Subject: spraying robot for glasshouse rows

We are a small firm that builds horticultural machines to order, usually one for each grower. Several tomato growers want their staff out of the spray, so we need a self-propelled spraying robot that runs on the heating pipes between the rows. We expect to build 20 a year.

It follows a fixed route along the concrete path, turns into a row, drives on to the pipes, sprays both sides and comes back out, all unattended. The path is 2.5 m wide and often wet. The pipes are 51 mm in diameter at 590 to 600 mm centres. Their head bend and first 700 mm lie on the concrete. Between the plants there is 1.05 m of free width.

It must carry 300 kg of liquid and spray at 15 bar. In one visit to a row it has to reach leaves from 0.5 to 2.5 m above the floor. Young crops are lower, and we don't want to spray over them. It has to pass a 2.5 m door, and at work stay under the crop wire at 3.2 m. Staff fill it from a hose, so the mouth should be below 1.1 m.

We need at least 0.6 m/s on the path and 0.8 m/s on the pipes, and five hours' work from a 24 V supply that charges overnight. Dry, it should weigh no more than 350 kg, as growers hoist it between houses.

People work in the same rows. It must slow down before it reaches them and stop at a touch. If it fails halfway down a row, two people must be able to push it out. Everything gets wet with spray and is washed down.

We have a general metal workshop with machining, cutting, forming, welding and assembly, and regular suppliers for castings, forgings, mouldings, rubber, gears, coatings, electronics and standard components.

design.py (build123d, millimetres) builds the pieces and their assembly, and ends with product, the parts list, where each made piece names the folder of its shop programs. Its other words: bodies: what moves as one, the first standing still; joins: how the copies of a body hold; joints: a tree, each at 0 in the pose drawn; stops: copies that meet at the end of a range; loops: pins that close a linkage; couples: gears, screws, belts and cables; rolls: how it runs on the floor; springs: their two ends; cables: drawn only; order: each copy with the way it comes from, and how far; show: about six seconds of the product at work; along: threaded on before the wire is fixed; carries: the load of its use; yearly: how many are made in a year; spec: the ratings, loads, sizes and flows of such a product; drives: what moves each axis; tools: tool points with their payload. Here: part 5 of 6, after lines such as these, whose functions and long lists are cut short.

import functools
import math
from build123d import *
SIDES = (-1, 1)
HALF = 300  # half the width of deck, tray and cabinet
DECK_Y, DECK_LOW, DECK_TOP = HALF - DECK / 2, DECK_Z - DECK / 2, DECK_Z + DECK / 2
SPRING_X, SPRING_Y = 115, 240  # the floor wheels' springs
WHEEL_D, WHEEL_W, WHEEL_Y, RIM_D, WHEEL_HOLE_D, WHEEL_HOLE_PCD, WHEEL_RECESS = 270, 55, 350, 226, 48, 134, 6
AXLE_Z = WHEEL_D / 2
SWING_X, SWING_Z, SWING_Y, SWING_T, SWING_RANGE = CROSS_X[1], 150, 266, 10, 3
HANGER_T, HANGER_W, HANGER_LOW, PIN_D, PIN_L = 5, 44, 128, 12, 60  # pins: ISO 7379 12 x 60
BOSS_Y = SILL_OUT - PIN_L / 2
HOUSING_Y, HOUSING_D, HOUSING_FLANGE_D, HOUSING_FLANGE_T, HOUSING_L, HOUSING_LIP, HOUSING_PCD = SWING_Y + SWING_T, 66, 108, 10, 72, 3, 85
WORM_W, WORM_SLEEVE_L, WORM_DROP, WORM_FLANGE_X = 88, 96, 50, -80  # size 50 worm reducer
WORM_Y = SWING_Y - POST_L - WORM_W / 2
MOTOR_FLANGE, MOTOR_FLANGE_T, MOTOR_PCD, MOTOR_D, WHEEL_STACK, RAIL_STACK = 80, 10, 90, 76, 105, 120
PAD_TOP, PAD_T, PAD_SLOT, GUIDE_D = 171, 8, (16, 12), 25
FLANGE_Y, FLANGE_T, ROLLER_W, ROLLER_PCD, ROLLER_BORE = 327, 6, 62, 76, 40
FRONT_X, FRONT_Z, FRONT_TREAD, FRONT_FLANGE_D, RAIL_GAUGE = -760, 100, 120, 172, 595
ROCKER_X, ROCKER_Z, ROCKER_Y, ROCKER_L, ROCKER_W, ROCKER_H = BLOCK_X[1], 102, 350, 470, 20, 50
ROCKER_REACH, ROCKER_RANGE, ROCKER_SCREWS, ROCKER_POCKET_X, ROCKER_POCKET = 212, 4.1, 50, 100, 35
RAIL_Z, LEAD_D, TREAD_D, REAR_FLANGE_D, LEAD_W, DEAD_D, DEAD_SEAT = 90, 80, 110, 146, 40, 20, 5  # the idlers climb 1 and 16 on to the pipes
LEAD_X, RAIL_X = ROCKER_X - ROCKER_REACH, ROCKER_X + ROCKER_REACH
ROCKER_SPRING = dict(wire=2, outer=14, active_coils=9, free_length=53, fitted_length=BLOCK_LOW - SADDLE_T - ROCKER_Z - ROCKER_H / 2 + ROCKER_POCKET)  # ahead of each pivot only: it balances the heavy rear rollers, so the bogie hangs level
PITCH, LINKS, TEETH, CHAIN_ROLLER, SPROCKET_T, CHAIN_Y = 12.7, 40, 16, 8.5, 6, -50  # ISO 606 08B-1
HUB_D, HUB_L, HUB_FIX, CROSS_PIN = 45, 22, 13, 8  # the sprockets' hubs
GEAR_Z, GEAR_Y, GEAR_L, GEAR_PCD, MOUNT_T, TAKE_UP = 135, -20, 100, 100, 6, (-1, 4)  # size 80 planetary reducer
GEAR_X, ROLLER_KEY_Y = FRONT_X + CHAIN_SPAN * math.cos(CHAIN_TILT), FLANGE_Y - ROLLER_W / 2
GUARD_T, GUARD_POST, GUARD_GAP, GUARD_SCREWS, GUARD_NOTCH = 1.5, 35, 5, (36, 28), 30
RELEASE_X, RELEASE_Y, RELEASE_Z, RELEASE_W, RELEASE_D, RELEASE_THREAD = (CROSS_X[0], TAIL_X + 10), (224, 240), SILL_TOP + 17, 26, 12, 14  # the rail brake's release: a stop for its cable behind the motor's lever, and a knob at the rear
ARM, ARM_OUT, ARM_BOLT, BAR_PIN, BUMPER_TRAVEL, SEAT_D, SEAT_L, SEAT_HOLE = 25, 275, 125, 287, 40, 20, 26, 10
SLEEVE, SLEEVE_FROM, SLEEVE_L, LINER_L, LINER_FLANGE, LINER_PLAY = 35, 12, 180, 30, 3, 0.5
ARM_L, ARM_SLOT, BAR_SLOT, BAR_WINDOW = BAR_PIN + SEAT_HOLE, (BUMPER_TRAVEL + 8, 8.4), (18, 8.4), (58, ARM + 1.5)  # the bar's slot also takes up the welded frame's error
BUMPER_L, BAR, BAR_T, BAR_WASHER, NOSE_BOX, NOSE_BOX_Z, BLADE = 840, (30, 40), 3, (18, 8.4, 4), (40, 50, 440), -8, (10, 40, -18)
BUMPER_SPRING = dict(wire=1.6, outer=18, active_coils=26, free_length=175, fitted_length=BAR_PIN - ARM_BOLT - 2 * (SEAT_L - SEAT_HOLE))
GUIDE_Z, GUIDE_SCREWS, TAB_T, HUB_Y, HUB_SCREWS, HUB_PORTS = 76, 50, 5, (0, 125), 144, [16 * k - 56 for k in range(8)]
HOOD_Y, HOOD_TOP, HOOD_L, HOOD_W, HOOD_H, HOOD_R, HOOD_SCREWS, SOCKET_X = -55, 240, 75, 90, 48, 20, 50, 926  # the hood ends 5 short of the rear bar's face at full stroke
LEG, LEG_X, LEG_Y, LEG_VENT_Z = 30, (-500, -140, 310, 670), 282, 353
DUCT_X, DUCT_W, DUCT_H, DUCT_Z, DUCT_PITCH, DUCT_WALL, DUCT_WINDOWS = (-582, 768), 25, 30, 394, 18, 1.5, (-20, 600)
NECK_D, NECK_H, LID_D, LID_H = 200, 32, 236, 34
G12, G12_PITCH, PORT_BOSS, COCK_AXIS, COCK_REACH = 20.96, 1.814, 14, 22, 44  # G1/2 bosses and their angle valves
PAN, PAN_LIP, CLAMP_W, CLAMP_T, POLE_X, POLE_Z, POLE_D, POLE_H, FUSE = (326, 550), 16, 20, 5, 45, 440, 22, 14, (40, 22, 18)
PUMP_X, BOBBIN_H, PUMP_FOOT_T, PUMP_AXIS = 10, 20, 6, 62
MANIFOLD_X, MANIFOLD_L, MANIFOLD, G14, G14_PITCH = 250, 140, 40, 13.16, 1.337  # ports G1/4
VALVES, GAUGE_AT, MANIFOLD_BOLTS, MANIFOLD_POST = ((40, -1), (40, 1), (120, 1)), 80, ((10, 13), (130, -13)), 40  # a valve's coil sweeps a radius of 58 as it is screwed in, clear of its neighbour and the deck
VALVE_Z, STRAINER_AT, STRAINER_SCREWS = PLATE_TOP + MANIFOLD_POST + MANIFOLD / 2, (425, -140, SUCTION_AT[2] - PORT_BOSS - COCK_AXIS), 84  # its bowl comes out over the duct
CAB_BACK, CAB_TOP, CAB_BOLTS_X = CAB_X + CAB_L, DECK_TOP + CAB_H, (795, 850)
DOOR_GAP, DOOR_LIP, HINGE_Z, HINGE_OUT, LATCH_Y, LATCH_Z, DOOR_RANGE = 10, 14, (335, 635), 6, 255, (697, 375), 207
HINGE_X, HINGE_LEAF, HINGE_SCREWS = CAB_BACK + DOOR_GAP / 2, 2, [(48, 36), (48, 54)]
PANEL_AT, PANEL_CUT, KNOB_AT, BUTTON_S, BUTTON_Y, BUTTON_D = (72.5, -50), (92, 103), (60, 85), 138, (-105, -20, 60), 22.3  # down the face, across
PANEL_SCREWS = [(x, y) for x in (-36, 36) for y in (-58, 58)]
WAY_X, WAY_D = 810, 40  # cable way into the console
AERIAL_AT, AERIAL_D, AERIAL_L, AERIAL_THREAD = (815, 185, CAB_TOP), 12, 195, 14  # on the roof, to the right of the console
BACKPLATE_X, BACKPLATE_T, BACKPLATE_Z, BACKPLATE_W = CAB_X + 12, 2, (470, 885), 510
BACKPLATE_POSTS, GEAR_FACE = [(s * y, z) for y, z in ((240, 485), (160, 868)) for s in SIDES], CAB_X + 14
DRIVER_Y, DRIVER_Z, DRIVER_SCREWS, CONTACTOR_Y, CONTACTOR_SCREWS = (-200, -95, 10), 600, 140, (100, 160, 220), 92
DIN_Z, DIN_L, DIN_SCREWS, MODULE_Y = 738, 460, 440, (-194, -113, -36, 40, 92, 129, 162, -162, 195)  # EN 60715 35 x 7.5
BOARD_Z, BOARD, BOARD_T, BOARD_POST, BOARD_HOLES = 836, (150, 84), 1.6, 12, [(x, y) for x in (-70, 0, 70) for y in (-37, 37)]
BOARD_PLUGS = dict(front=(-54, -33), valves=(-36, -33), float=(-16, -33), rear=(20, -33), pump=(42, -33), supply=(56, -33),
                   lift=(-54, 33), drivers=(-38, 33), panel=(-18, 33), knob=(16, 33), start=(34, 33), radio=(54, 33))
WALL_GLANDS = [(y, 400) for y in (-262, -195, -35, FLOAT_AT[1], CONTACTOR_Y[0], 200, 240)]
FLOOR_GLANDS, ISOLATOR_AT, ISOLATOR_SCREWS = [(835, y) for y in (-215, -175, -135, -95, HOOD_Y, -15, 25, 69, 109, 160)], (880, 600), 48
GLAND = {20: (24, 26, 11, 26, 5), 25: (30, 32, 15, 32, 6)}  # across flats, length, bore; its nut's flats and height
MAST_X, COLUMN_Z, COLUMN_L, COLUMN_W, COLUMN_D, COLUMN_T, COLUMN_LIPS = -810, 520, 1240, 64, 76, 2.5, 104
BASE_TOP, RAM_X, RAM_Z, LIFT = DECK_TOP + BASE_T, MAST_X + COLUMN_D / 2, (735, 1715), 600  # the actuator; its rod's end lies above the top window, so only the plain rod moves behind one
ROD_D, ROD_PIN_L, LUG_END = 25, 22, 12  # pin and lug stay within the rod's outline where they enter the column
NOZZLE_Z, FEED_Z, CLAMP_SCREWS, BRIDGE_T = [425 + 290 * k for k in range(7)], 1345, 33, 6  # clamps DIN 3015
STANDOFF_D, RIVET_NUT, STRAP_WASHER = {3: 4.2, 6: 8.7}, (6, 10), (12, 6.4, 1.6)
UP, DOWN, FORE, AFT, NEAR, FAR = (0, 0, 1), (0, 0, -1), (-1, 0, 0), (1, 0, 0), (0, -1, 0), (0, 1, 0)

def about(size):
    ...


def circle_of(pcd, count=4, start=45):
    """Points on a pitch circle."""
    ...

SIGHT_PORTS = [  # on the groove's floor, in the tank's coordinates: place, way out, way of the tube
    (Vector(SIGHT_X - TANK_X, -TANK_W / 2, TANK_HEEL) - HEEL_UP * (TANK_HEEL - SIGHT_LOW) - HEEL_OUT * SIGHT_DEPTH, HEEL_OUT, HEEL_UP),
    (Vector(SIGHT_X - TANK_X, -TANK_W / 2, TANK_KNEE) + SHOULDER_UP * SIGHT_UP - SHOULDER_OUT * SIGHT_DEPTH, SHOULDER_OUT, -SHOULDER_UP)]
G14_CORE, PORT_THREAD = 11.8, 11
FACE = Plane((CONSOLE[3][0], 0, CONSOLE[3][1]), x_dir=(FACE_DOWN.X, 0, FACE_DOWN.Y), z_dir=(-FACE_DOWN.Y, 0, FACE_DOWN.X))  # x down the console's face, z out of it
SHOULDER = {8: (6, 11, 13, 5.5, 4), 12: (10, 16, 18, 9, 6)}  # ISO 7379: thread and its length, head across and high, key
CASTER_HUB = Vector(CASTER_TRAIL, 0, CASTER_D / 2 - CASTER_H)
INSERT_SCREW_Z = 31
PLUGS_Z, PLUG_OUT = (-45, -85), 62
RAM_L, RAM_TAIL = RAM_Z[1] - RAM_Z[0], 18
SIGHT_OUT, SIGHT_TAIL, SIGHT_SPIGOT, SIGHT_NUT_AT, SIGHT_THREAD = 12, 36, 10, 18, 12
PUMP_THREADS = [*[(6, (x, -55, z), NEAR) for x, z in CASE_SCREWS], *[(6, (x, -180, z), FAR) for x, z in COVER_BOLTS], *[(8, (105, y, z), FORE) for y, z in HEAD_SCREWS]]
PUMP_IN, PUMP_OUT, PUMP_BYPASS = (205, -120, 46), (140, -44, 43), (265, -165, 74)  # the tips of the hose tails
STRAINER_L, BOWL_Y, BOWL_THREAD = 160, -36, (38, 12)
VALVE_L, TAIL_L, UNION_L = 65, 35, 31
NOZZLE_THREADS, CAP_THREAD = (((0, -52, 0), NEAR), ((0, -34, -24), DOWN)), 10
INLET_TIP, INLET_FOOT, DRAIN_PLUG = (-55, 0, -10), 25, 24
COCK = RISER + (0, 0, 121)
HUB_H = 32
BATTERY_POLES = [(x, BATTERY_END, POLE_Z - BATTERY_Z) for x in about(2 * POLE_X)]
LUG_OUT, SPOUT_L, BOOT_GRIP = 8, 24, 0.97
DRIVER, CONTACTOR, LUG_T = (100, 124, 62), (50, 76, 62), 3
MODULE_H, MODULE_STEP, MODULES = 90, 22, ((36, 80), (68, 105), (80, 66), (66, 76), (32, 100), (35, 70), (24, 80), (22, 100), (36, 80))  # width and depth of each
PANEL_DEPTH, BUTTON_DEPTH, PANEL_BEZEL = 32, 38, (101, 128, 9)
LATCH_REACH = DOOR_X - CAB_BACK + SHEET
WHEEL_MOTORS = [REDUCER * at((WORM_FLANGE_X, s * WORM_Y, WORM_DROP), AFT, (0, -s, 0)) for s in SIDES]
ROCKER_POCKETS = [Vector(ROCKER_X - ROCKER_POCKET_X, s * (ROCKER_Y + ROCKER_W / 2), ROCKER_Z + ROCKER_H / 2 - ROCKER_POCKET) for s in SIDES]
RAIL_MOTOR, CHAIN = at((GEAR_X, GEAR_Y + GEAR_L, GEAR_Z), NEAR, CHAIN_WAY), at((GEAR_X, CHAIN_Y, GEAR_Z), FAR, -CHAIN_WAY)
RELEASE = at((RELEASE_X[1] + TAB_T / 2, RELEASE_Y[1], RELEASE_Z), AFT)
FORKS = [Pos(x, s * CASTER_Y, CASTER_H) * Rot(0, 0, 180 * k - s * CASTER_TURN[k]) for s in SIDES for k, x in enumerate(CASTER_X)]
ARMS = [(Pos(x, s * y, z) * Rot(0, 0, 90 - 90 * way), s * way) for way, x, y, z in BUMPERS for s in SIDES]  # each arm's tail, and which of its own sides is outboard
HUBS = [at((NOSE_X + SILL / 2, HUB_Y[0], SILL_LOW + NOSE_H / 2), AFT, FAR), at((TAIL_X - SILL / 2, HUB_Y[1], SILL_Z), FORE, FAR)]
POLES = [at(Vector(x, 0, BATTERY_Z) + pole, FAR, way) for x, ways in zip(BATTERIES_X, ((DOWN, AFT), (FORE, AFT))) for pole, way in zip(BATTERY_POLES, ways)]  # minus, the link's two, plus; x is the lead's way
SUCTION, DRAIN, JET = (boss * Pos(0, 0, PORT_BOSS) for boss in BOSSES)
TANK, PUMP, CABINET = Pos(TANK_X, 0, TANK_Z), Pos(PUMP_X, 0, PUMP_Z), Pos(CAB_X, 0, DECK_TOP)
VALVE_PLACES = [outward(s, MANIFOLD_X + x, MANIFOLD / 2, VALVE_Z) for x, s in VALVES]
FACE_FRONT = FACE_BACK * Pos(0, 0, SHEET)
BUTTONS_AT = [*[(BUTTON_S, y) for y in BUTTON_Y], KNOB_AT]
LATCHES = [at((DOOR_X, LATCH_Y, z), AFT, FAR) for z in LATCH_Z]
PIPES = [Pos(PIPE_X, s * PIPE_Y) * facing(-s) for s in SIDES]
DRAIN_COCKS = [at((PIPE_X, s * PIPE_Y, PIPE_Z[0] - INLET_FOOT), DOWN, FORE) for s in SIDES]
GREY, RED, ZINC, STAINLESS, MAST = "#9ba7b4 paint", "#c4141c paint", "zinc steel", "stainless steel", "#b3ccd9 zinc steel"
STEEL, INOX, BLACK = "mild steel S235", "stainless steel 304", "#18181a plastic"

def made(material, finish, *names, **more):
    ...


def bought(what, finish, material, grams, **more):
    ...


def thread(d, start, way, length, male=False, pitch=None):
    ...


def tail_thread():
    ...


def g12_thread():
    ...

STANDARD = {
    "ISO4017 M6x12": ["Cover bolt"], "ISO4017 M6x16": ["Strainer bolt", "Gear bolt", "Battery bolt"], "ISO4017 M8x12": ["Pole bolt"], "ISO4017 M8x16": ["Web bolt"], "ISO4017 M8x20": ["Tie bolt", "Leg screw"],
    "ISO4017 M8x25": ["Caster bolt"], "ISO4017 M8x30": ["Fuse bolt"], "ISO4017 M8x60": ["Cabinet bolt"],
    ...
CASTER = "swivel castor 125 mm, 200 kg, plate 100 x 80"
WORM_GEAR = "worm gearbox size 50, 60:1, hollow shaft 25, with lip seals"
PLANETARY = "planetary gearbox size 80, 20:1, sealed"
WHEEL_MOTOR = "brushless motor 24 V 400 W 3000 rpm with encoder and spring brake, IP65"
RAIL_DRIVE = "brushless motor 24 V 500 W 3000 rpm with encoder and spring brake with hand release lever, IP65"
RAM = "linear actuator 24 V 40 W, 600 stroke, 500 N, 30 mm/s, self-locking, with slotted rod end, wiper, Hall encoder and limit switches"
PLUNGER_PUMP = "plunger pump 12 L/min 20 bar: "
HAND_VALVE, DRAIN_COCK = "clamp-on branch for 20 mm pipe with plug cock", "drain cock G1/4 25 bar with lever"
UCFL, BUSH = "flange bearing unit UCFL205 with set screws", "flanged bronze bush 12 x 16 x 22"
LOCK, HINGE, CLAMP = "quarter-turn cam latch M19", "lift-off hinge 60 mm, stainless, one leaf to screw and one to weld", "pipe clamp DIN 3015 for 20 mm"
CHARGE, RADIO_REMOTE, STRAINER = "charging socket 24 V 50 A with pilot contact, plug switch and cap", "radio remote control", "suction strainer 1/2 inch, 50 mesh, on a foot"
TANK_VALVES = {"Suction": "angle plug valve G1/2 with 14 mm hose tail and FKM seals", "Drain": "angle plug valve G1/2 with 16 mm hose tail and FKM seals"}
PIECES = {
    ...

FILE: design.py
    **made(INOX, STAINLESS, "Rocker spring", "Bumper spring", "Charge hood", "Strap", "Cabinet shell", "Cabinet front", "Cabinet floor", "Cabinet foot", "Door frame", "Roof rib", "Sensor ear", "Door",
           "Door rail", "Door upright", "Console side", "Console back", "Console throat", "Console face", "Remote holder", "Lower pipe", "Upper pipe", "Pipe plug"),
    **made("aluminium 6061-T6", "aluminium", "Wheel disc", "Front roller"),
    **made("rubber NR", "#b98d5f rubber", "Tyre"),
    **made("foam", "black rubber", "Console gasket"),
    **made("TPU", "#55585c rubber", "Roller tyre"),
    **made("acetal (POM)", BLACK, "Spring seat", "Guide shoe"),
    **made("HDPE", "#0a62d0 plastic", "Tank"),
    **made("brass C360", "brass", "Manifold"),
    **made("galvanised steel DX51D", ZINC, "Backplate"),
    **made("FR4", "green plastic", "Controller board"),
    **{name: {"bought": size, **({"finish": ZINC} if size.startswith("ISO") else {})} for size, names in STANDARD.items() for name in names},
    "Wheel screw": {"bought": "ISO4762 M4x12", "finish": "blackened steel"},
    "Clamp screw": {"bought": "ISO4762 M6x45", "finish": STAINLESS, "material": INOX},  # A2, as it stands in the spray
    **{name: {"bought": size, "finish": STAINLESS, "material": "hardened stainless steel 420"}  # the kind made for clinching into 304 sheet
       for name, size in (("Console nut", "CLINCH M4"), ("Hinge nut", "CLINCH M4"), ("Plate standoff", "STANDOFF M6x12"))},
    "Eye bolt": bought("eye bolt DIN 580 M20", "#c9c3a0 paint", "steel", 450, threads=[thread(20, (0, 0, 0), DOWN, 30, True)]),
    "Pivot pin": bought("shoulder screw ISO 7379 12 x 60, M10", ZINC, "steel", 75, threads=[thread(10, (0, 0, -PIN_L), DOWN, 16, True)]),
    "Bumper bolt": bought("shoulder screw ISO 7379 8 x 40, M6", ZINC, "steel", 23, threads=[thread(6, (0, 0, -SLEEVE - HANGER_T), DOWN, SHOULDER[8][1], True)]),
    "Sleeve liner": bought("telescope bush for 25 in 35 x 35 x 2 tube", BLACK, "acetal (POM)", 15),
    "Bar washer": bought("nylon spacer 8.4 x 18 x 4", BLACK, "PA6", 1),
    "Rivet nut": bought("knurled rivet nut M4 with flush head", ZINC, "steel", 1, threads=[thread(4, (0, 0, 0), DOWN, RIVET_NUT[1])]),
    **{name: bought(f"ribbed plug for {size} tube", BLACK, "LDPE", grams) for name, size, grams in (("Deck plug", "40 x 40", 8), ("Sill plug", "30 x 30", 5), ("Rail plug", "30 x 20", 4))},
    "Guard post": bought("hexagon spacer M5 x 35, male and female", ZINC, "steel", 14, threads=[thread(5, (0, 0, 0), DOWN, MOUNT_T, True), thread(5, (0, 0, GUARD_POST), DOWN, 12)]),
    **{name: bought(f"spring pin ISO 8752 8 x {length}", "blackened steel", "spring steel", length // 4) for name, length in (("Cross pin", HUB_D), ("Front pin", NOSE_BOX[1]), ("Rear pin", BAR[1]), ("Rod pin", ROD_PIN_L))},
    "Circlip": bought("circlip DIN 471 25 x 1.2", "blackened steel", "spring steel", 2),
    "Swing bush": bought(BUSH, "bronze", "bronze", 16),
    "Rocker bush": bought(BUSH, "bronze", "bronze", 16),
    "Droop washer": bought("large washer ISO 7093 M10", ZINC, "steel", 12),
    "Leg washer": bought("hardened washer DIN 6340 M8", ZINC, "steel", 11),
    **dict.fromkeys(("Key", "Roller key"), bought("parallel key DIN 6885 A 8 x 7 x 36", "steel", "steel", 15)),
    "Caster plate": bought(CASTER, ZINC, "steel", 400),
    "Caster fork": bought(CASTER, ZINC, "steel", 500),
    "Caster wheel": bought(CASTER, "#c9d0cc plastic", "PA6", 200),
    "Caster tyre": bought(CASTER, "#70757a rubber", "TPU", 170),
    "Flange bearing": bought(UCFL, GREY, "cast iron", 470),
    "Bearing insert": bought(UCFL, "steel", "steel", 170, threads=[thread(6, (16.9, 0, INSERT_SCREW_Z), FORE, 4.4)]),
    "Worm case": bought(WORM_GEAR, "#56616e paint", "aluminium", 2300, threads=[
        *[thread(8, (x, s * WORM_W / 2, z), (0, -s, 0), 14) for x, z in circle_of(HOUSING_PCD) for s in SIDES],
        *[thread(6, (WORM_FLANGE_X, y, z - WORM_DROP), AFT, 12) for y, z in circle_of(MOTOR_PCD)]]),
    "Worm wheel": bought(WORM_GEAR, "bronze", "bronze", 850),
    "Worm": bought(WORM_GEAR, "steel", "steel", 350),
    "Wheel motor": bought(WHEEL_MOTOR, "#1c1d20 paint", "aluminium", 2500),
    "Wheel rotor": bought(WHEEL_MOTOR, "steel", "steel", 900),
    "Planet case": bought(PLANETARY, "aluminium", "steel", 1800, threads=[thread(6, (*xy, z), UP, 12) for pcd, z in ((MOTOR_PCD, 0), (GEAR_PCD, GEAR_L - 12)) for xy in circle_of(pcd)]),
    "Sun shaft": bought(PLANETARY, "steel", "steel", 150),
    "Planet carrier": bought(PLANETARY, "steel", "steel", 650),
    "Rail motor": bought(RAIL_DRIVE, "#1c1d20 paint", "aluminium", 2900),
    "Rail rotor": bought(RAIL_DRIVE, "steel", "steel", 1000),
    "Release knob": bought("pull knob M12 x 1 that locks with a quarter turn, with 1.6 m of brake cable", BLACK, "PA6", 60, threads=[thread(RELEASE_D, (0, 0, 0), DOWN, RELEASE_THREAD, True, 1)]),
    "Release nut": bought("thin nut M12 x 1", ZINC, "steel", 4, threads=[thread(RELEASE_D, (0, 0, 0), UP, 4, pitch=1)]),
    "Gear sprocket": bought("sprocket 08B-1, 16 teeth, bore 20 with keyway", "blackened steel", "steel", 300, threads=[thread(6, (HUB_D / 2, 0, HUB_FIX), FORE, 9.7)]),
    "Axle sprocket": bought("sprocket 08B-1, 16 teeth, bore 25 with an 8 mm pin hole", "blackened steel", "steel", 270),
    "Chain": bought("roller chain ISO 606 08B-1, 40 links with joining link", "blackened steel", "steel", 350),
    "Rail sensor": bought("inductive sensor M18 24 V, 20 mm range, with M12 plug", "chrome", "brass", 70, threads=[thread(18, (0, 0, 0), UP, 50, True, 1)]),
    "Sensor nut": bought("sensor nut M18 x 1", "brass", "brass", 8, threads=[thread(18, (0, 0, 0), UP, 4, pitch=1)]),
    "Bumper switch": bought("inductive safety switch 24 V, 4 mm range, normally closed, with M8 plug", "#e0b010 plastic", "PBT", 40),
    "Range sensor": bought("ultrasonic safety sensor 24 V, two channels, flat lobe of 34 x 10 degrees, 2.5 m range, two selectable fields, with M12 plug, IP67", BLACK, "PBT", 70),
    "Marker sensor": bought("optical reflex sensor 24 V, with M8 plug", BLACK, "ABS", 25),
    "Guide sensor": bought("magnetic guide sensor 24 V, 60 mm range, RS-485, with M12 plug", BLACK, "aluminium", 300),
    "Sensor hub": bought("junction box with eight M12 sockets and terminals for its trunk cable, 24 V", BLACK, "PBT", 180),
    "Charge socket": bought(CHARGE, "#b98a1a plastic", "PC", 260, threads=[thread(5, (0, y, 0), DOWN, 10) for y in about(HOOD_SCREWS)]),
    "Socket cap": bought(CHARGE, "#f07830 plastic", "PP", 6),
    "Battery": bought("LiFePO4 battery 12.8 V 150 Ah with front poles, feet, protection board and thermistor", BLACK, "ABS", 16000, threads=[thread(8, pole, FAR, POLE_H) for pole in BATTERY_POLES]),
    "Pole boot": bought("insulating boot for an M8 pole and a 25 mm2 lead", "black rubber", "rubber EPDM", 12),
    "Fuse boot": bought("insulating boot for a pole fuse and a 25 mm2 lead", "#b01818 rubber", "rubber EPDM", 25),
    "Main fuse": bought("battery pole fuse 125 A 58 V", "#b01818 plastic", "PA6", 60),
    "Pump bobbin": bought("rubber mount 25 x 20, M6 stud and socket", "black rubber", "rubber NR", 30, threads=[thread(6, (0, 0, 0), DOWN, 12, True), thread(6, (0, 0, BOBBIN_H), DOWN, 8)]),
    "Pump motor": bought("pump motor 24 V 600 W 1450 rpm, foot and flange, IP55", "#1c1d20 paint", "steel", 6500),
    "Pump case": bought(PLUNGER_PUMP + "crankcase with hollow shaft", "#0f6674 paint", "aluminium", 2800, threads=[thread(*hole, 20) for hole in PUMP_THREADS]),
    "Pump cover": bought(PLUNGER_PUMP + "bearing cover", "aluminium", "aluminium", 80),
    "Pump head": bought(PLUNGER_PUMP + "head with regulator, relief valve and FKM seals", "brass", "brass", 2400),
    "Strainer": bought(STRAINER, BLACK, "PP", 170, threads=[thread(BOWL_THREAD[0], (0, BOWL_Y, 0), FAR, BOWL_THREAD[1] + 2, pitch=2)]),
    "Strainer bowl": bought("strainer bowl with 50 mesh screen and FKM seal", BLACK, "PP", 50, threads=[thread(BOWL_THREAD[0], (0, 0, 0), DOWN, BOWL_THREAD[1], True, 2)]),
    "Solenoid valve": bought("solenoid valve G1/4 24 V 8 W 25 bar, normally shut, FKM", BLACK, "brass", 360, threads=tail_thread()),
    "Inlet tail": bought("hose tail G1/4 x 9", "brass", "brass", 25, threads=tail_thread()),
    "Gauge": bought("pressure gauge 63 mm, 40 bar, G1/4", STAINLESS, INOX, 200, threads=tail_thread()),
    **{f"{name} valve": bought(what, BLACK, "PP", 60, threads=g12_thread()) for name, what in TANK_VALVES.items()},
    **{f"{name} handle": bought(what, "#d8662c plastic", "PP", 20) for name, what in TANK_VALVES.items()},
    "Hose union": bought("hose union G1/4, 9 x 9", "brass", "brass", 35, threads=tail_thread()),
    **{name: bought("slotted wiring duct 25 x 30 with cover", "#d3dde4 plastic", "PVC", grams) for name, grams in (("Duct", 280), ("Right duct", 190))},
    "Filler neck": bought("spin-weld filler neck 200 mm", BLACK, "HDPE", 210, threads=[thread(NECK_D, (0, 0, NECK_H), DOWN, NECK_H - 4, True, 6)]),
    "Filler basket": bought("filling basket for a 176 mouth, 220 deep, 1 mm mesh", "white plastic", "PP", 190),
    "Lid": bought("tank lid for a 200 neck, with breather and seal", "#232326 plastic", "PP", 420, threads=[thread(NECK_D, (0, 0, 0), UP, NECK_H - 4, pitch=6)]),
    "Tank port": bought("spin-weld boss G1/2", "white plastic", "HDPE", 16, threads=[thread(G12, (0, 0, 0), UP, PORT_BOSS, pitch=G12_PITCH)]),
    "Return port": bought("spin-weld hose tail 9 mm", "white plastic", "HDPE", 12),
    "Stirring jet": bought("hose tail G1/2 x 9 with a 1.2 mm jet", "brass", "brass", 70, threads=g12_thread()),
    "Float switch": bought("float switch 24 V on a spin-weld flange", "white plastic", "HDPE", 40),
    "Sight grommet": bought("tank grommet for a 14 hole and a 10 spigot", "black rubber", "rubber FKM", 2),
    "Sight elbow": bought("push-in elbow with a barbed 10 spigot, for 12 mm tube", BLACK, "PP", 8, threads=[thread(14, (SIGHT_NUT_AT, 0, SIGHT_OUT), AFT, SIGHT_THREAD, True, 1)]),
    "Sight nut": bought("union nut M14 x 1 for 12 mm tube", "white plastic", "PP", 2, threads=[thread(14, (0, 0, 0), UP, SIGHT_THREAD, pitch=1)]),
    "Door seal": bought("door seal 10 x 27 with foam bulb, corners vulcanised", "black rubber", "rubber EPDM", 300),
    "Hinge pin": bought(HINGE, STAINLESS, INOX, 35),
    "Hinge eye": bought(HINGE, STAINLESS, INOX, 25),
    "Latch body": bought(LOCK, "chrome", "zinc", 35, threads=[thread(19, (0, 0, 0), DOWN, 18, True, 1)]),
    "Latch key": bought(LOCK, "chrome", "zinc", 35, threads=[thread(4, (0, 0, -LATCH_REACH - 3), UP, 8)]),
    "Latch nut": bought("latch nut M19 x 1", ZINC, "steel", 7, threads=[thread(19, (0, 0, 0), UP, 4, pitch=1)]),
    "Latch cam": bought("latch cam 38 mm, square hole 7", ZINC, "steel", 16),
    "Touch panel": bought("touch panel 4.3 inch 24 V 4 W, RS-485", BLACK, "ABS", 280, threads=[thread(4, (*xy, 0), UP, 7.5) for xy in PANEL_SCREWS]),
    **{name: bought(what, finish, "PA6", 70, threads=[thread(22, (0, 0, 0), DOWN, 12, True, 1)]) for name, what, finish in (
        ("Key switch", "key switch 22 mm 24 V 3 A: off, run, and override with spring return", BLACK), ("Stop button", "emergency stop button 22 mm, two normally closed contacts, 24 V 3 A", "#d01020 plastic"),
        ("Start button", "push button 22 mm 24 V 3 A, two contacts", "white plastic"), ("Speed knob", "potentiometer knob 22 mm, 10 k", BLACK))},
    "Button nut": bought("ring nut M22 x 1", BLACK, "PA6", 2, threads=[thread(22, (0, 0, 0), UP, 5, pitch=1)]),
    "Remote": bought(RADIO_REMOTE, "#2a2b2e plastic", "ABS", 450),
    "Remote aerial": bought(RADIO_REMOTE, "white plastic", "ABS", 15),
    "Grommet": bought("grommet for a 40 hole", "black rubber", "rubber EPDM", 5),
    **{name: bought(f"cable gland M{d} x 1.5 with strain relief", "#b9bdc2 plastic", "PA6", grams, threads=[thread(d, (0, 0, 0), DOWN, 8, True, 1.5)]) for name, d, grams in (("Gland", 20, 12), ("Power gland", 25, 20))},
    **{name: bought(f"gland nut M{d} x 1.5", "#b9bdc2 plastic", "PA6", grams, threads=[thread(d, (0, 0, 0), UP, GLAND[d][4], pitch=1.5)]) for name, d, grams in (("Gland nut", 20, 2), ("Power gland nut", 25, 3))},
    "Isolator": bought("battery isolator switch 48 V 150 A", "#b01818 plastic", "PA6", 200, threads=[thread(4, (x, 0, 0), DOWN, 9) for x in about(ISOLATOR_SCREWS)]),
    "Motor driver": bought("brushless motor driver 24 V 30 A, 60 A peak, with brake output, encoder input, safe torque off, safe speed limit and RS-485", "#22262b paint", "aluminium", 700),
    "Contactor": bought("DC contactor 24 V 200 A with mirror contact and coil suppressor", "#3a3d42 plastic", "PA6", 450),
    "DIN rail": bought("DIN rail EN 60715 35 x 7.5", ZINC, "steel", 130),
    **{name: bought(what + ", clips on a DIN rail", finish, "PA6", grams) for name, what, finish, grams in (
        ("Lift driver", "positioning DC motor driver 24 V 5 A with Hall and limit inputs and RS-485", "#3f8f4f plastic", 110), ("Precharge relay", "precharge relay 24 V with 10 ohm resistor", "#3a3d42 plastic", 90),
        ("Safety relay", "programmable safety relay 24 V, 24 inputs, 8 outputs, with monitored reset, muting and contactor feedback", "#e0b010 plastic", 330),
        ("Terminal block", "distribution block 24 V with four 40 A fuses, one of 5 A and a return bar", "#8d9096 plastic", 200), ("Fuse block", "fuse block 24 V with fuses of 10 and 3 A and a return bar", "#3a3d42 plastic", 180),
        ("Converter", "DC converter 18-36 V to 24 V 120 W", "aluminium", 450), ("Radio receiver", "radio receiver 433 MHz 24 V with coaxial socket and RS-485", "#c8cbd0 plastic", 120),
        ("Brake relay", "safety contact block 24 V, 20 ms: two force-guided relays in series, three normally open paths of 6 A with varistors, and a mirror contact", "#e0b010 plastic", 150),
        ("Charge relay", "charging relay 24 V 50 A with a 50 A fuse", "#3a3d42 plastic", 140))},
    "Aerial": bought("bulkhead whip aerial 433 MHz with seal and coaxial lead, IP67", BLACK, "TPE", 45, threads=[thread(AERIAL_D, (0, 0, 0), DOWN, AERIAL_THREAD, True, 1)]),
    "Aerial nut": bought("aerial nut M12 x 1", "brass", "brass", 4, threads=[thread(AERIAL_D, (0, 0, 0), UP, 4, pitch=1)]),
    "Lift actuator": bought(RAM, "#7f8a94 paint", "aluminium", 2400),
    "Lift rod": bought(RAM, STAINLESS, INOX, 800),
    "Clamp base": bought(CLAMP + ", lower half", "#14282a plastic", "PP", 15),
    "Clamp cap": bought(CLAMP + ", upper half", "#14282a plastic", "PP", 15),
    "Nozzle body": bought("clamp-on nozzle body for 20 mm pipe, FKM seal", BLACK, "PA6", 35, threads=[thread(18, *spigot, CAP_THREAD, True, 1.5) for spigot in NOZZLE_THREADS]),
    "Nozzle cap": bought("nozzle cap with 100 mesh strainer and ceramic 80 degree fan tip ISO 0067, 0.6 L/min at 15 bar", "#17a673 plastic", "acetal (POM)", 8, threads=[thread(18, *NOZZLE_THREADS[0], CAP_THREAD, pitch=1.5)]),
    "Drip stop": bought("drip stop with FKM diaphragm and hand shut-off", "#1a3f94 plastic", "acetal (POM)", 10, threads=[thread(18, *NOZZLE_THREADS[1], CAP_THREAD, pitch=1.5)]),
    "Feed valve": bought(HAND_VALVE, "brass", "brass", 420),
    "Feed handle": bought(HAND_VALVE, "#d8662c plastic", "brass", 30),
    "Top elbow": bought("press-fit elbow 20 mm with hose socket and FKM seal", BLACK, INOX, 160),
    "Pipe inlet": bought("press-fit tee 20 mm with hose socket, G1/4 port and FKM seal", STAINLESS, INOX, 130, threads=[thread(G14, (0, 0, -INLET_FOOT), UP, PORT_THREAD, pitch=G14_PITCH)]),
    "Drain cock": bought(DRAIN_COCK, "brass", "brass", 90, threads=tail_thread()),
    "Cock lever": bought(DRAIN_COCK, "#d8662c plastic", "brass", 15),
    "Hose tie": bought("cable tie 4.8 x 250, weatherproof", BLACK, "PA6", 1, flexible=True),
}


def of(name, *numbers):
    return [f"{name}-{k}" for k in numbers]


def all_of(name, count):
    return of(name, *range(1, count + 1))


def share(k, **each):
    """The k-th set of copies, with so many of each piece to a set."""
    return [f"{name.replace('_', ' ')}-{n}" for name, count in each.items() for n in range((k - 1) * count + 1, k * count + 1)]


def hinge(name, on, place, axis=FAR, **more):
    return {"name": name, "type": "hinge", "on": on, "moves": name, "at": place, "axis": axis, **more}


HANDS = [(1, -1, "left"), (2, 1, "right")]  # copy number, side, name
CORNERS = [f"{hand} {end} caster" for _, _, hand in HANDS for end in ("front", "rear")]
ARM_NAMES = [f"{hand} {end} arm" for end in ("front", "rear") for _, _, hand in HANDS]
ARM_PINS = [share(k, Front_pin=1) for k in (1, 2)] + [share(k, Rear_pin=1, Bar_washer=2) for k in (1, 2)]
LATCH_NAMES = ("upper latch", "lower latch")
BAR_PINS = [(arm * Pos(BAR_PIN, 0)).position for arm, _ in ARMS]

BODIES = {
    "chassis": ["Deck rail-1"],
    **{f"{hand} swing": share(k, Swing_arm=1, Swing_boss=1, Spring_pad=1, Swing_bush=2, Bearing_housing=1, Housing_screw=4, Reducer_post=4, Wheel_bearing_outer=2, Worm_case=1, Wheel_motor=1, Motor_screw=4) for k, _, hand in HANDS},
    **{f"{hand} wheel": share(k, Stub_shaft=1, Wheel_bearing_inner=2, Bearing_spacer=1, Circlip=1, Key=2, Wheel_disc=1, Tyre=1, Hub_plate=1, Wheel_screw=6, End_bolt=1, Worm_wheel=1) for k, _, hand in HANDS},
    **{f"{hand} rotor": share(k, Worm=1, Wheel_rotor=1) for k, _, hand in HANDS},
    "bogie": share(1, Rocker_arm=2, Rocker_bush=2, Bogie_axle=2, Axle_screw=4, Axle_spacer=4, Lead_spacer=1, Rear_spacer=1, Lead_bearing_inner=4, Rail_bearing_inner=4,
                   Tie_plate=1, Tie_bolt=4, Rail_sensor=2, Sensor_nut=4),
    **{f"{hand} rear roller": share(k, Rail_roller=1, Rear_flange=1, Roller_screw=4, Rail_bearing_outer=2) for k, _, hand in HANDS},
    "gear output": share(1, Planet_carrier=1, Gear_sprocket=1, Set_screw=1),
    "rail rotor": share(1, Sun_shaft=1, Rail_rotor=1),
    **{f"{hand} lead roller": share(k, Lead_roller=1, Lead_bearing_outer=2) for k, _, hand in HANDS},
    "front axle": share(1, Front_axle=1, Axle_sprocket=1, Cross_pin=1, Roller_key=2, Bearing_insert=2, Insert_screw=2, Front_roller=2, Roller_tyre=2, Front_flange=2, Flange_screw=8, Centre_screw=2),
    **{name: share(k, Caster_fork=1) for k, name in enumerate(CORNERS, 1)},
    **{f"{name} wheel": share(k, Caster_wheel=1, Caster_tyre=1) for k, name in enumerate(CORNERS, 1)},
    **{name: share(k, Bumper_arm=1) + share(k + 4, Spring_seat=1) + pin for k, (name, pin) in enumerate(zip(ARM_NAMES, ARM_PINS), 1)},
    "front bumper": share(1, Front_bar=1, Front_blade=1),
    "rear bumper": share(1, Rear_bar=1, Bar_cap=2),
    "boom": share(1, Slide=1, Slide_cheek=4, Clamp_bridge=4, Ram_lug=1, Guide_shoe=4, Shoe_screw=8, Clamp_base=8, Clamp_cap=8, Clamp_screw=16, Lower_pipe=2, Pipe_plug=2, Upper_pipe=2, Nozzle_body=14,
                  Nozzle_cap=14, Drip_stop=14, Feed_valve=2, Top_elbow=2, Pipe_inlet=2, Drain_cock=2, Hose_tie=2, Lift_rod=1, Rod_pin=1),
    **{f"{hand} drain cock": share(k, Cock_lever=1) for k, _, hand in HANDS},
    **{f"{hand} top cock": share(k, Feed_handle=1) for k, _, hand in HANDS},
    **{f"{name.lower()} valve": [f"{name} handle-1"] for name in TANK_VALVES},
    "door": share(1, Door=1, Door_rail=2, Door_upright=2, Hinge_eye=2, Hinge_nut=4, Hinge_screw=4, Latch_body=2, Latch_nut=2),
    **{name: share(k, Latch_key=1, Latch_cam=1, Latch_screw=1) for k, name in enumerate(LATCH_NAMES, 1)},
}

JOINTS = [
    *[joint for (_, s, hand), motor in zip(HANDS, WHEEL_MOTORS) for joint in (
        hinge(f"{hand} swing", "chassis", (SWING_X, s * BOSS_Y, SWING_Z), range=[-SWING_RANGE, SWING_RANGE]),
        hinge(f"{hand} wheel", f"{hand} swing", (0, s * WHEEL_Y, AXLE_Z)),
        hinge(f"{hand} rotor", f"{hand} swing", motor.position, motor.z_axis.direction))],
    hinge("bogie", "chassis", (ROCKER_X, 0, ROCKER_Z), range=[-ROCKER_RANGE, ROCKER_RANGE]),
    *[hinge(f"{hand} {end} roller", "bogie", (x, s * FLANGE_Y, RAIL_Z)) for _, s, hand in HANDS for end, x in (("lead", LEAD_X), ("rear", RAIL_X))],
    hinge("front axle", "chassis", (FRONT_X, 0, FRONT_Z)),
    hinge("gear output", "chassis", (GEAR_X, CHAIN_Y, GEAR_Z)),
    hinge("rail rotor", "chassis", RAIL_MOTOR.position),
    *[joint for name, fork in zip(CORNERS, FORKS) for joint in (
        hinge(name, "chassis", fork.position, UP), hinge(f"{name} wheel", name, (fork * Pos(CASTER_HUB)).position, fork.y_axis.direction))],
    *[{"name": name, "type": "slide", "on": "chassis", "moves": name, "at": arm.position, "axis": -arm.x_axis.direction, "range": [0, BUMPER_TRAVEL]} for name, (arm, _) in zip(ARM_NAMES, ARMS)],
    *[hinge(f"{end} bumper", f"left {end} arm", pin, UP) for end, pin in zip(("front", "rear"), BAR_PINS[::2])],
    {"name": "boom lift", "type": "slide", "on": "chassis", "moves": "boom", "at": (RAM_X, 0, RAM_Z[1]), "axis": UP, "range": [0, LIFT]},
    *[hinge(f"{hand} top cock", "boom", (pipe * Pos(0, 0, FEED_Z) * Pos(COCK)).position, holds_by=share(k, Feed_handle=1, Feed_valve=1)) for (k, _, hand), pipe in zip(HANDS, PIPES)],
    *[hinge(f"{hand} drain cock", "boom", (cock * Pos(0, 0, DRAIN_PLUG)).position, holds_by=share(k, Cock_lever=1, Drain_cock=1)) for (k, _, hand), cock in zip(HANDS, DRAIN_COCKS)],
    *[hinge(f"{name.lower()} valve", "chassis", place.position, UP, holds_by=[f"{name} handle-1", f"{name} valve-1"]) for name, place in zip(TANK_VALVES, (SUCTION, DRAIN))],
    hinge("door", "chassis", (HINGE_X, -HALF - HINGE_OUT, HINGE_Z[0]), DOWN, range=[0, DOOR_RANGE], after=dict.fromkeys(LATCH_NAMES, 90), holds_by=["Latch cam-1", "Door frame-1"]),
    *[hinge(name, "door", latch.position, AFT, holds_by=[f"Latch cam-{k}", "Door frame-1"]) for k, (name, latch) in enumerate(zip(LATCH_NAMES, LATCHES), 1)],
]

LOOPS = [{"between": [f"{end} bumper", f"right {end} arm"], "at": pin, "axis": UP, "type": "slot", "along": FAR} for end, pin in zip(("front", "rear"), BAR_PINS[1::2])]

STOPS = [
    *[{"joint": f"{hand} swing", "at": end, "between": [f"Spring pad-{k}", f"{stop}-{k}"]} for k, _, hand in HANDS for end, stop in ((-SWING_RANGE, "Spring guide"), (SWING_RANGE, "Droop washer"))],
    *[{"joint": "bogie", "at": end, "between": ["Rocker arm-1", "Saddle-1"]} for end in about(2 * ROCKER_RANGE)],
    *[{"joint": name, "at": end, "between": [f"Bumper arm-{k}", f"Bumper bolt-{k}"]} for k, name in enumerate(ARM_NAMES, 1) for end in (0, BUMPER_TRAVEL)],
    {"joint": "door", "at": DOOR_RANGE, "between": ["Hinge eye-1", "Cabinet shell-1"]},
]

WORM_RATIO, PLANET_RATIO = 60, 20
COUPLES = [
    *[{"follows": f"{hand} rotor", "drive": f"{hand} wheel", "ratio": WORM_RATIO, "between": [f"Worm-{k}", f"Worm wheel-{k}"], "unit": True} for k, _, hand in HANDS],
    {"follows": "gear output", "drive": "front axle", "between": ["Gear sprocket-1", "Axle sprocket-1"], "belt": "Chain-1"},
    {"follows": "rail rotor", "drive": "gear output", "ratio": PLANET_RATIO, "between": ["Sun shaft-1", "Planet carrier-1"], "unit": True},
]

DRIVES = [
    *[{"joint": f"{hand} wheel", "by": [f"Wheel motor-{k}", f"Wheel rotor-{k}"], "rated": 45, "peak": 100, "speed": 300, "brake": True} for k, _, hand in HANDS],  # 1.27 N m x 60 x 0.6
    {"joint": "front axle", "by": ["Rail motor-1", "Rail rotor-1"], "rated": 28, "peak": 60, "speed": 900, "brake": True},  # 1.59 N m x 20 x 0.9; 0.94 m/s, set to 0.8 in its driver
    {"joint": "boom lift", "by": ["Lift actuator-1", "Lift rod-1"], "rated": 500, "peak": 700, "speed": 30, "brake": True},
]

SPRINGS = [
    *[{"copy": f"Wheel spring-{k}", "from": ["chassis", (SPRING_X, s * SPRING_Y, DECK_LOW)], "to": [f"{hand} swing", (SPRING_X, s * SPRING_Y, PAD_TOP)]} for k, s, hand in HANDS],
    *[{"copy": f"Rocker spring-{k}", "from": ["bogie", foot], "to": ["chassis", foot + (0, 0, ROCKER_SPRING["fitted_length"])]} for k, foot in enumerate(ROCKER_POCKETS, 1)],
    *[{"copy": f"Bumper spring-{k}", "from": ["chassis", (arm * Pos(ARM_L - SEAT_L - BUMPER_SPRING["fitted_length"], 0)).position], "to": [name, (arm * Pos(ARM_L - SEAT_L, 0)).position]}
      for k, (name, (arm, _)) in enumerate(zip(ARM_NAMES, ARMS), 1)],
]


def join(how, first, second):
    """Joins two lists of copies in step; the shorter list gives each of its copies to several of the longer."""
    count = max(len(first), len(second))
    return [[first[k * len(first) // count], second[k * len(second) // count], how] for k in range(count)]


def weld(first, second):
    return join("weld", first, second)


def side_welds(k):
    """One side of the chassis."""
    sills = share(k, Nose_sill=1, Front_sill=1, Middle_sill=1, Bogie_sill=1, Tail_sill=1)
    crosses, gussets, rail, blocks = all_of("Cross tube", 4), share(k, Gusset=4), share(k, Deck_rail=1), share(k, Lifting_block=2)
    webs, brackets, backs = share(k, Front_web=1, Middle_web=1, Rear_web=1), share(k, Caster_bracket=2), share(k, Caster_back=2)
    return [
        *weld(sills[:4], crosses), *weld(crosses, gussets), *weld(gussets, sills[1:]), *weld(gussets, rail), *weld(sills[::4], ["Nose tube-1", "Tail tube-1"]),
        *weld(webs, sills[1:4]), *weld(webs, rail), *weld(all_of("Joist", 4) + ["Spring joist-1"], rail), *weld(share(k, Leg=4) + ["Battery pan-1"], rail),
        *weld(share(k, Leg_cap=4), share(k, Leg=4)), *weld(share(k, Spring_guide=1), ["Spring joist-1"]),
        *weld(blocks, sills[1::2]), *weld(share(k, Block_cap=2), blocks), *weld(share(k, Saddle=1), blocks[1:]),
        *weld(brackets, sills[::4]), *weld(backs, sills[::4]), *weld(backs, brackets), *weld(share(k, Swing_hanger=2), crosses[1:2]),
        *weld(share(k, Axle_shelf=1), [sills[0], "Nose tube-1", f"Axle stay-{k}"]), *weld(share(k, Mast_bed=1), ["Joist-1"]),
        *weld(share(k, Front_hanger=1), ["Nose tube-1", f"Bumper sleeve-{k}"]), *weld(share(k, Rear_hanger=1), ["Tail tube-1", f"Bumper sleeve-{k + 2}"])]


JOINS = [
    *side_welds(1), *side_welds(2), *weld(all_of("Crush sleeve", 10), [*all_of("Deck rail", 2), *all_of("Mast bed", 2), "Spring joist-1"]),
    *weld(["Deck plate-1"], [*of("Joist", 2, 3, 4), "Spring joist-1"]), *weld(["Battery clamp-1"], ["Battery pan-1"]),
    *weld(["Cable stop-1", "Release tab-1"], ["Cross tube-1", "Tail tube-1"]),
    *weld(all_of("Sensor tab", 2), ["Cross tube-1", "Tail tube-1"]), *weld(["Drain tab-1"], ["Cross tube-3"]), *weld(["Gear mount-1"], ["Nose tube-1", "Cross tube-1"]),
    *weld(all_of("Swing arm", 2), all_of("Swing boss", 2)), *weld(all_of("Swing arm", 2), all_of("Spring pad", 2)),
    *weld(["Front bar-1"], ["Front blade-1"]), *weld(["Rear bar-1"], all_of("Bar cap", 2)),
    *[seam for k in (1, 2) for seam in weld(share(k, Top_rail=1), share(k, Frame_pad=4) + share(1, Bearer=7, Front_tray=1, Rear_tray=1))], *weld(["Front tray-1"], ["Rear tray-1"]),
    *weld(all_of("Duct strut", 3), of("Top rail", 1, 1, 2)),
    *weld(["Cabinet shell-1"], share(1, Cabinet_front=1, Cabinet_floor=1, Door_frame=1, Sensor_ear=2, Console_side=2, Console_back=1, Console_throat=1, Remote_holder=1, Hinge_pin=2, Cabinet_foot=2)),
    *[seam for wall in ("Cabinet shell-1", "Cabinet front-1", "Door frame-1") for seam in weld([wall], all_of("Roof rib", 2))],
    *weld(["Cabinet floor-1"], share(1, Cabinet_front=1, Door_frame=1, Cabinet_foot=2)), *weld(all_of("Cabinet foot", 2), ["Cabinet front-1"]), *weld(all_of("Cabinet foot", 2), ["Door frame-1"]),
    *weld(["Door-1"], share(1, Door_rail=2, Door_upright=2)),
    *weld(["Console back-1"], all_of("Console side", 2)), *weld(["Console throat-1"], all_of("Console side", 2)),
    *weld(["Mast foot-1"], share(1, Mast_base=1, Mast_knee=1, Column=1)), *weld(["Mast knee-1"], ["Mast base-1"]), *weld(["Column-1"], share(1, Column_rib=4, Hose_bar=1)),
    *weld(["Slide-1"], share(1, Slide_cheek=4, Ram_lug=1)), *weld(all_of("Clamp bridge", 4), of("Slide cheek", 1, 2)), *weld(all_of("Clamp bridge", 4), of("Slide cheek", 3, 4)),
    *weld(all_of("Pipe plug", 2), all_of("Lower pipe", 2)), *weld(all_of("Pipe plug", 2), all_of("Upper pipe", 2)),
    *weld(["Tank-1"], share(1, Filler_neck=1, Tank_port=3, Return_port=1, Float_switch=1)),  # by spin welding
    *join("press", all_of("Sight grommet", 2), ["Tank-1"]), *join("press", all_of("Sight elbow", 2), all_of("Sight grommet", 2)), *join("rests", ["Filler basket-1"], ["Filler neck-1"]),
    *join("overmould", share(1, Tyre=2, Roller_tyre=2), share(1, Wheel_disc=2, Front_roller=2)),
    *join("press", all_of("Swing bush", 4), all_of("Swing boss", 2)), *join("press", all_of("Rocker bush", 2), all_of("Rocker arm", 2)),
    *join("press", all_of("Wheel bearing inner", 4), all_of("Stub shaft", 2)), *join("press", all_of("Wheel bearing outer", 4), all_of("Bearing housing", 2)),
    *join("press", all_of("Lead bearing outer", 4), all_of("Lead roller", 2)), *join("press", all_of("Rail bearing outer", 4), all_of("Rail roller", 2)),
    *join("press", of("Tray nut", 1, 2, 3, 5, 6, 7), ["Front tray-1"]), *join("press", of("Tray nut", 4, 8), ["Rear tray-1"]), *join("press", all_of("Console nut", 4), ["Console back-1", "Console throat-1"]),
    *join("press", all_of("Hinge nut", 4), ["Door-1"]), *join("press", all_of("Plate standoff", 4), ["Cabinet front-1"]), *join("press", all_of("Board standoff", 6), ["Backplate-1"]),
    *join("press", all_of("Backplate nut", 14), ["Backplate-1"]), *join("press", all_of("Battery nut", 4), ["Battery pan-1"]), *join("press", ["Cross pin-1"], ["Axle sprocket-1", "Front axle-1"]),
    *join("press", all_of("Sleeve liner", 8), 2 * all_of("Bumper sleeve", 4)), *join("press", share(1, Front_pin=2, Rear_pin=2), all_of("Bumper arm", 4)), *join("press", ["Rod pin-1"], ["Lift rod-1", "Ram lug-1"]),
    *join("press", share(1, Pole_boot=3, Fuse_boot=1), [*of("Battery", 1, 1, 2), "Main fuse-1"]),
    *join("press", all_of("Rivet nut", 21), [f"{end} tube-1" for end in ("Nose", "Tail", "Tail", "Nose", "Nose", "Tail", "Tail") for _ in SIDES] + of("Leg", 1, 2, 3, 4, 6, 7, 8)),  # they are upset in the wall
    *join("press", share(1, Deck_plug=4, Sill_plug=2), share(1, Deck_rail=2, Mast_bed=2, Tail_sill=2)), *join("press", all_of("Rail plug", 4), all_of("Top rail", 2)),
    *join("snap", share(1, Lift_driver=1, Safety_relay=1, Terminal_block=1, Fuse_block=1, Converter=1, Radio_receiver=1, Precharge_relay=1, Brake_relay=1, Charge_relay=1), ["DIN rail-1"]),
    *join("snap", all_of("Circlip", 2), all_of("Stub shaft", 2)), *join("tie", all_of("Hose tie", 2), all_of("Upper pipe", 2)),
    *join("glue", ["Door seal-1", "Console gasket-1"], ["Door frame-1", "Console face-1"]), *join("rests", ["Remote-1"], ["Remote holder-1"]),
    *[grip for k in (1, 2) for grip in (
        *join("clamp", share(k, Nozzle_body=7)[:5] + share(k, Feed_valve=1, Clamp_cap=4), share(k, Lower_pipe=1)),
        *join("clamp", share(k, Nozzle_body=7)[5:], share(k, Upper_pipe=1)), *join("crimp", share(k, Pipe_inlet=1, Top_elbow=1), share(k, Lower_pipe=1, Upper_pipe=1)))],
]


# ---------------------------------------------------------------- cables and hoses


def run(d, *corners, finish="black rubber", on=("chassis", "chassis"), bend=5):
    """Straight stretches through the corners, with bends of so many diameters where there is room.
    on: the bodies at its two ends; a third item says how many corners at its end move with the second."""
    points = [Vector(c) for c in corners]
    legs = [b - a for a, b in zip(points, points[1:])]
    turns = [0, *(math.tan(math.radians(a.get_angle(b)) / 2) for a, b in zip(legs, legs[1:])), 0]
    through = []
    for k, point in enumerate(points):
        body = on[k >= len(points) - (*on, 1)[2]]
        if not 0 < k < len(legs):
            through.append([body, point, legs[min(k, len(legs) - 1)].normalized()])
            continue
        radius = min(bend * d, *((legs[j].length - 0.5) / (turns[j] + turns[j + 1]) for j in (k - 1, k)))
        through += [[body, point + leg.normalized() * (s * radius * turns[k]), leg.normalized()] for s, leg in zip(SIDES, legs[k - 1:k + 1])]
    return {"d": d, "finish": finish, "through": through}


def patch(d, start, end, x=None, **more):
    """A lead between two terminals that face the door."""
    x = x or WIRING_X
    return run(d, start, (x, *start[1:]), (x, *end[1:]), end, **more)


def plug(name):
    return (GEAR_FACE + BOARD_POST - BACKPLATE_T + BOARD_T, BOARD_PLUGS[name][0], BOARD_Z + BOARD_PLUGS[name][1])


def terminal(k, y=0, row=-1):
    """On a module's lower or upper row of terminals."""
    return (GEAR_FACE + MODULES[k][1] - MODULE_STEP, MODULE_Y[k] + y, DIN_Z + row * (MODULE_H / 2 - 11))


def driver(k, y):
    return (GEAR_FACE + DRIVER[2], DRIVER_Y[k] + y, DRIVER_Z - 50)


def contactor(k, y, z):
    return (GEAR_FACE + CONTACTOR[2], CONTACTOR_Y[k] + y, DRIVER_Z + z)


def to_wall(end, k, x=None):
    """From a terminal down the cabinet, to the line of a gland in its front wall."""
    x, (y, z) = x or WIRING_X, WALL_GLANDS[k]
    return [end, (x, *end[1:]), (x, end[1], DIN_Z - 90), (x, y, z + 70), (x, y, z)]


def from_driver(k, z):
    """From a driver's underside through a gland in the floor, to a level between deck and cross tubes."""
    return [(*FLOOR_GLANDS[k], DRIVER_Z - DRIVER[1] / 2), (*FLOOR_GLANDS[k], z)]


def to_hub(k, port, out):
    """The last two corners before a socket of a sensor hub."""
    return [(HUBS[k] * Pos(HUB_PORTS[port], 0, HUB_H + reach)).position for reach in (out, 0)]


def to_motor(motor, z, out):
    """The last two corners before a motor's plug."""
    return [(motor * Pos(PLUG_OUT + reach, 0, z)).position for reach in (out, 0)]


def port_y(k, port):
    return to_hub(k, port, 0)[0].Y


def on_part(place, *point):
    return (place * Pos(*point)).position


def from_console(place, depth, x, y):
    """From the back of a control down the console's neck and through the grommet."""
    back = (FACE_FRONT * Pos(*place, -depth)).position
    knee = back + FACE.z_dir * ((WAY_X + x - back.X) / FACE.z_dir.X)
    return [back, knee, (WAY_X + x, knee.Y, CAB_TOP + 100), (WAY_X + x, y, CAB_TOP + 35), (WAY_X + x, y, CAB_TOP - 28)]


def down_to(end, x):
    return [(x, end[1], CAB_TOP - 28), (x, *end[1:]), end]


WIRING_X, HOSE_Y, BAY_Y, DUCT_Y = 902, 207, -248, LEG_Y + LEG / 2 + 14
MOTOR_LEADS = ((14, 245, PLUGS_Z[0]), (7, 257, PLUGS_Z[1]))  # power and encoder: diameter, level under the deck, plug
DUCT_MOUTH_X, WINDOW_X, GLAND_Z, COIL_TOP = DUCT_X[0] - 48, DUCT_WINDOWS[1] - 30, WALL_GLANDS[0][1], VALVE_Z + 50
LUGS = [on_part(pole, POLE_D / 2, 0, LUG_OUT) for pole in POLES[:3]] + [on_part(POLES[3], FUSE[0] / 2, 0, POLE_H + FUSE[2] / 2)]
COILS = [Vector(MANIFOLD_X + x, s * (MANIFOLD / 2 + 48), COIL_TOP) for x, s in VALVES]
VALVE_TIPS = [(place * Pos(0, 0, VALVE_L)).position for place in VALVE_PLACES]
SIGHT_TIPS = [TANK.position + place + out * SIGHT_OUT + way * SIGHT_TAIL for place, out, way in SIGHT_PORTS]
PUMP_TIPS = [PUMP.position + tip for tip in (PUMP_IN, PUMP_OUT, PUMP_BYPASS)]
ISOLATOR_Y, ISOLATOR_Z = HALF - 26, [ISOLATOR_AT[1] + z for z in about(60)]
LIVE, RETURN, SIGNAL = dict(finish="#b01818 rubber"), dict(finish="black rubber"), dict(finish="#3a3c40 rubber")

# Supply rails
#   BATTERY   25.6 V, 125 A: two batteries in series, the pole fuse, the isolator (25 mm2)
#   CHARGE    29.2 V, 40 A: from the socket (2 x 10 mm2 + pilot and switch cores) through the charge relay and its 50 A fuse to the isolator's battery side (10 mm2), so it charges with the cabinet dead;
#             the charger's pilot closes the relay, and without a plug the socket is dead
#   DRIVE     25.6 V, 100 A (177 peak): BATTERY through two 200 A contactors in series, to the terminal block, where each load has its own fuse;
#             the precharge relay closes with the first and bridges the other through 10 ohm, which closes a second later
#   CONTROL   24 V, 5 A: BATTERY through the fuse block and the converter; to the controller board, which makes 5 V, 0.5 A, and feeds sensors and valves
#   RETURN    from the terminal block's bar to the battery (25 mm2) and to the fuse block's bar; the frame carries no current
# Loads and inputs
#   wheel motors 2 x 21 A (45 peak), rail motor 26 A (55 peak): one driver each on DRIVE, 40 A; its power cable (3 x 4 mm2 + brake pair) and its encoder cable
#   brakes 3 x 0.4 A: each from its driver's brake output through a path of the brake relay into its motor's cable; they bite 60 ms after a stop, whatever the motors feed back into DRIVE
#   pump 30 A: on DRIVE, 40 A, through the pump contactor, which the board switches; 2 x 6 mm2
#   lift actuator 2 A: the lift driver on DRIVE, 5 A, which counts its Hall encoder and homes on its limit switches; one cable in the left duct
#   three solenoid valves 0.35 A: low-side outputs of the board; one four-core cable, looped from coil to coil
#   guide sensors, motor drivers, lift driver, touch panel, radio receiver: RS-485 of the board; a coaxial lead joins the receiver to the aerial on the roof
#   rail, marker and float sensors, start button, speed knob: inputs of the board; the low ones by way of the hubs
# The safety relay
#   stop button, key switch, four bumper switches, the charge socket's plug switch: normally closed; any of them drops both contactors, the brake relay and the drivers' safe torque off,
#     each on its own output; with a plug in the socket there is no reset and no override
#   the mirror contacts of contactors and brake relay: if one has welded, the relay won't reset
#   start button's second contact: the only reset; DRIVE never comes back by itself
#   four range sensors: with anything in a field that lies ahead, the drivers' safe speed limit holds the robot to 0.15 m/s, and the board is told and shuts the spray valves;
#     on the pipes the board selects their shorter field, which is long enough for the path's 0.7 m/s too;
#     the limit holds for 12 s after the last echo and after each start or reversal, so the robot creeps through what lies too near for the lobes;
#     after an echo the spray valves stay shut for the same 12 s
#   key held at override: the bumpers are muted and the same limit holds, so that the robot can be backed off what it has touched
# Each hub's cable divides in the cabinet: its bumper cores, and the front hub's range cores, end on the safety relay, the rest on the board; the rear range sensors have their own cables to the relay.
CABLES = [
    # battery
    run(10, *LUGS[1:3], **LIVE),
    run(10, LUGS[3], (-105, LUGS[3].Y, POLE_Z), (-70, 262, DUCT_Z + 6), (DUCT_WINDOWS[0] + 5, DUCT_Y, DUCT_Z + 6), (WINDOW_X + 8, DUCT_Y, DUCT_Z + 6),
        (WINDOW_X + 72, *WALL_GLANDS[6]), (ISOLATOR_AT[0], *WALL_GLANDS[6]), (ISOLATOR_AT[0], ISOLATOR_Y, 510), (ISOLATOR_AT[0], ISOLATOR_Y, ISOLATOR_Z[0]), **LIVE),
    run(10, *to_wall(terminal(2, 30), 5, 882), (WINDOW_X + 70, *WALL_GLANDS[5]), (WINDOW_X, DUCT_Y, DUCT_Z - 6), (DUCT_WINDOWS[0] - 5, DUCT_Y, DUCT_Z - 6), (-72, 264, DUCT_Z - 6), (-115, LUGS[0].Y, 365),
        (LUGS[0].X, LUGS[0].Y, 365), LUGS[0], **RETURN),
    run(14, (SOCKET_X - 26, HOOD_Y, 180), (*FLOOR_GLANDS[4], 180), (*FLOOR_GLANDS[4], 440), (864, HOOD_Y, 490), (864, terminal(8, -8)[1], 520), (864, terminal(8, -8)[1], 590), (905, *terminal(8, -8)[1:]), terminal(8, -8), bend=3, **LIVE),
    # in the cabinet
    run(10, (ISOLATOR_AT[0] - 15, ISOLATOR_Y, ISOLATOR_Z[1]), (ISOLATOR_AT[0] - 15, ISOLATOR_Y, 675), (820, CONTACTOR_Y[2], 675), (820, CONTACTOR_Y[2], DRIVER_Z + CONTACTOR[1] / 2), **LIVE),
    run(6, (ISOLATOR_AT[0] + 20, ISOLATOR_Y, ISOLATOR_Z[1]), (ISOLATOR_AT[0] + 20, ISOLATOR_Y, 690), (WIRING_X, 200, terminal(3, 0, 1)[2]), (WIRING_X, *terminal(3, 22, 1)[1:]), terminal(3, 22, 1), **LIVE),
    run(6, terminal(8, 10), (908, *terminal(8, 10)[1:]), (908, terminal(8, 10)[1], 535), (ISOLATOR_AT[0] + 20, ISOLATOR_Y, 535), (ISOLATOR_AT[0] + 20, ISOLATOR_Y, ISOLATOR_Z[0]), **LIVE),
    patch(6, terminal(8, -10, 1), terminal(3, 20), 894, **RETURN),
    patch(4, terminal(8, 10, 1), terminal(1, 31), 919, **SIGNAL),
    patch(10, contactor(2, 10, -25), contactor(1, 5, -25), 885, **LIVE),
    patch(10, contactor(1, -12, -5), terminal(2, 14), 893, **LIVE),
    *[patch(4, contactor(k, -14 * s, 10), terminal(6, 6 * s), 872, **LIVE) for k, s in zip((1, 2), SIDES)],
    patch(9, terminal(2, 10, 1), contactor(0, -5, 0), 906),
    patch(6, terminal(2, 30, 1), terminal(3, -20), 874, **RETURN),
    *[patch(8, terminal(2, 14 * k - 30), driver(k, 0), 880) for k in range(3)],
    patch(5, terminal(2, -30, 1), terminal(0, 8, 1), **LIVE),
    patch(5, terminal(3, 0, 1), terminal(4, -8, 1), 888, **LIVE),
    patch(4, terminal(3, -20, 1), terminal(1, 17, 1), 896, **LIVE),
    patch(5, terminal(4, 8, 1), plug("supply"), 894, **LIVE),
    *[patch(4, terminal(1, 10 * k + 5), contactor(k, 0, 25), 914, **SIGNAL) for k in (1, 2)],
    patch(4, contactor(2, 10, 25), terminal(6, 0, 1), 880, **SIGNAL),
    patch(4, terminal(1, -28), driver(0, -24), 896, **SIGNAL),
    patch(4, terminal(1, -30, 1), terminal(7, -7, 1), 890, **SIGNAL),
    *[patch(4, driver(k, 14), terminal(7, 7 * k - 7), 890 - 2 * k, **SIGNAL) for k in range(3)],
    run(5, Vector(AERIAL_AT) - (0, 0, AERIAL_THREAD), (*AERIAL_AT[:2], 865), (AERIAL_AT[0], MODULE_Y[5], 825), (AERIAL_AT[0], MODULE_Y[5], DIN_Z + MODULE_H / 2)),
    patch(4, plug("start"), terminal(1, -24, 1), 884, **SIGNAL),
    patch(4, plug("pump"), contactor(0, -16, 25), 880, **SIGNAL),
    patch(4, plug("lift"), terminal(0, -8, 1), 886, **SIGNAL),
    patch(4, plug("radio"), terminal(5, 0, 1), 880, **SIGNAL),
    patch(4, plug("front"), terminal(1, 10, 1), 890, **SIGNAL),
    patch(4, plug("rear"), terminal(1, 3, 1), 898, **SIGNAL),
    patch(4, plug("drivers"), driver(1, 20), 908, **SIGNAL),
    *[patch(4, driver(k, 36), driver(k + 1, -36), 866, **SIGNAL) for k in range(2)],
    # console
    run(5, *from_console(PANEL_AT, PANEL_DEPTH, -6, -5), *down_to(plug("panel"), 850), **SIGNAL),
    run(4, *from_console(KNOB_AT, BUTTON_DEPTH, -7, 5), *down_to(plug("knob"), 850), **SIGNAL),
    run(4, *from_console(BUTTONS_AT[2], BUTTON_DEPTH, 3, 9), *down_to(plug("start"), 850), **SIGNAL),
    *[run(4, *from_console(BUTTONS_AT[k], BUTTON_DEPTH, 4, 9 * k - 9), *down_to(terminal(1, 10 * k - 14, 1), 908), **SIGNAL) for k in range(2)],
    # drives
    *[run(d, *from_driver(gland, level), (230, FLOOR_GLANDS[gland][1], level), (70, s * y, level), (-60, s * y, level), *to_motor(motor, z, WORM_Y - PLUG_OUT - y), on=("chassis", f"{hand} swing", 2), bend=42 / d)
      for (_, s, hand), motor, glands in zip(HANDS, WHEEL_MOTORS, ((0, 1), (6, 5))) for gland, y, (d, level, z) in zip(glands, (85, 55), MOTOR_LEADS)],
    *[run(d, *from_driver(gland, level), (260, FLOOR_GLANDS[gland][1], level), (130, y, level), (-60, y, level), (-140, y, 185), (-300, y, 185), *to_motor(RAIL_MOTOR, z, 90), bend=42 / d)
      for gland, y, (d, level, z) in zip((2, 3), (-12, 12), MOTOR_LEADS)],
    run(6, *to_wall(terminal(0), 0), (WINDOW_X + 60, *WALL_GLANDS[0]), (WINDOW_X + 10, -DUCT_Y, GLAND_Z), (DUCT_MOUTH_X, -DUCT_Y, GLAND_Z), (MAST_X - 15, -80, GLAND_Z), (MAST_X - 15, 0, GLAND_Z),
        (RAM_X, 0, GLAND_Z), (RAM_X, 0, RAM_Z[0] - RAM_TAIL)),
    run(13, (825, WALL_GLANDS[4][0], DRIVER_Z - CONTACTOR[1] / 2), (825, *WALL_GLANDS[4]), (210, *WALL_GLANDS[4]), PUMP.position + (130, 70, PUMP_AXIS), PUMP.position + (75, 70, PUMP_AXIS), bend=3),
    # the rail brake's release: its wire from the motor's lever to the stop, and its casing from there to the knob
    run(2, on_part(RAIL_MOTOR, 11, 120, -RAIL_STACK - 24), start := Vector(RELEASE_X[0] + TAB_T / 2, RELEASE_Y[0], RELEASE_Z)),
    run(6, start, (-450, RELEASE_Y[0], RELEASE_Z), (-300, 205, RELEASE_Z), (740, 205, RELEASE_Z), (820, RELEASE_Y[1], RELEASE_Z), on_part(RELEASE, 0, 0, -RELEASE_THREAD), bend=20),
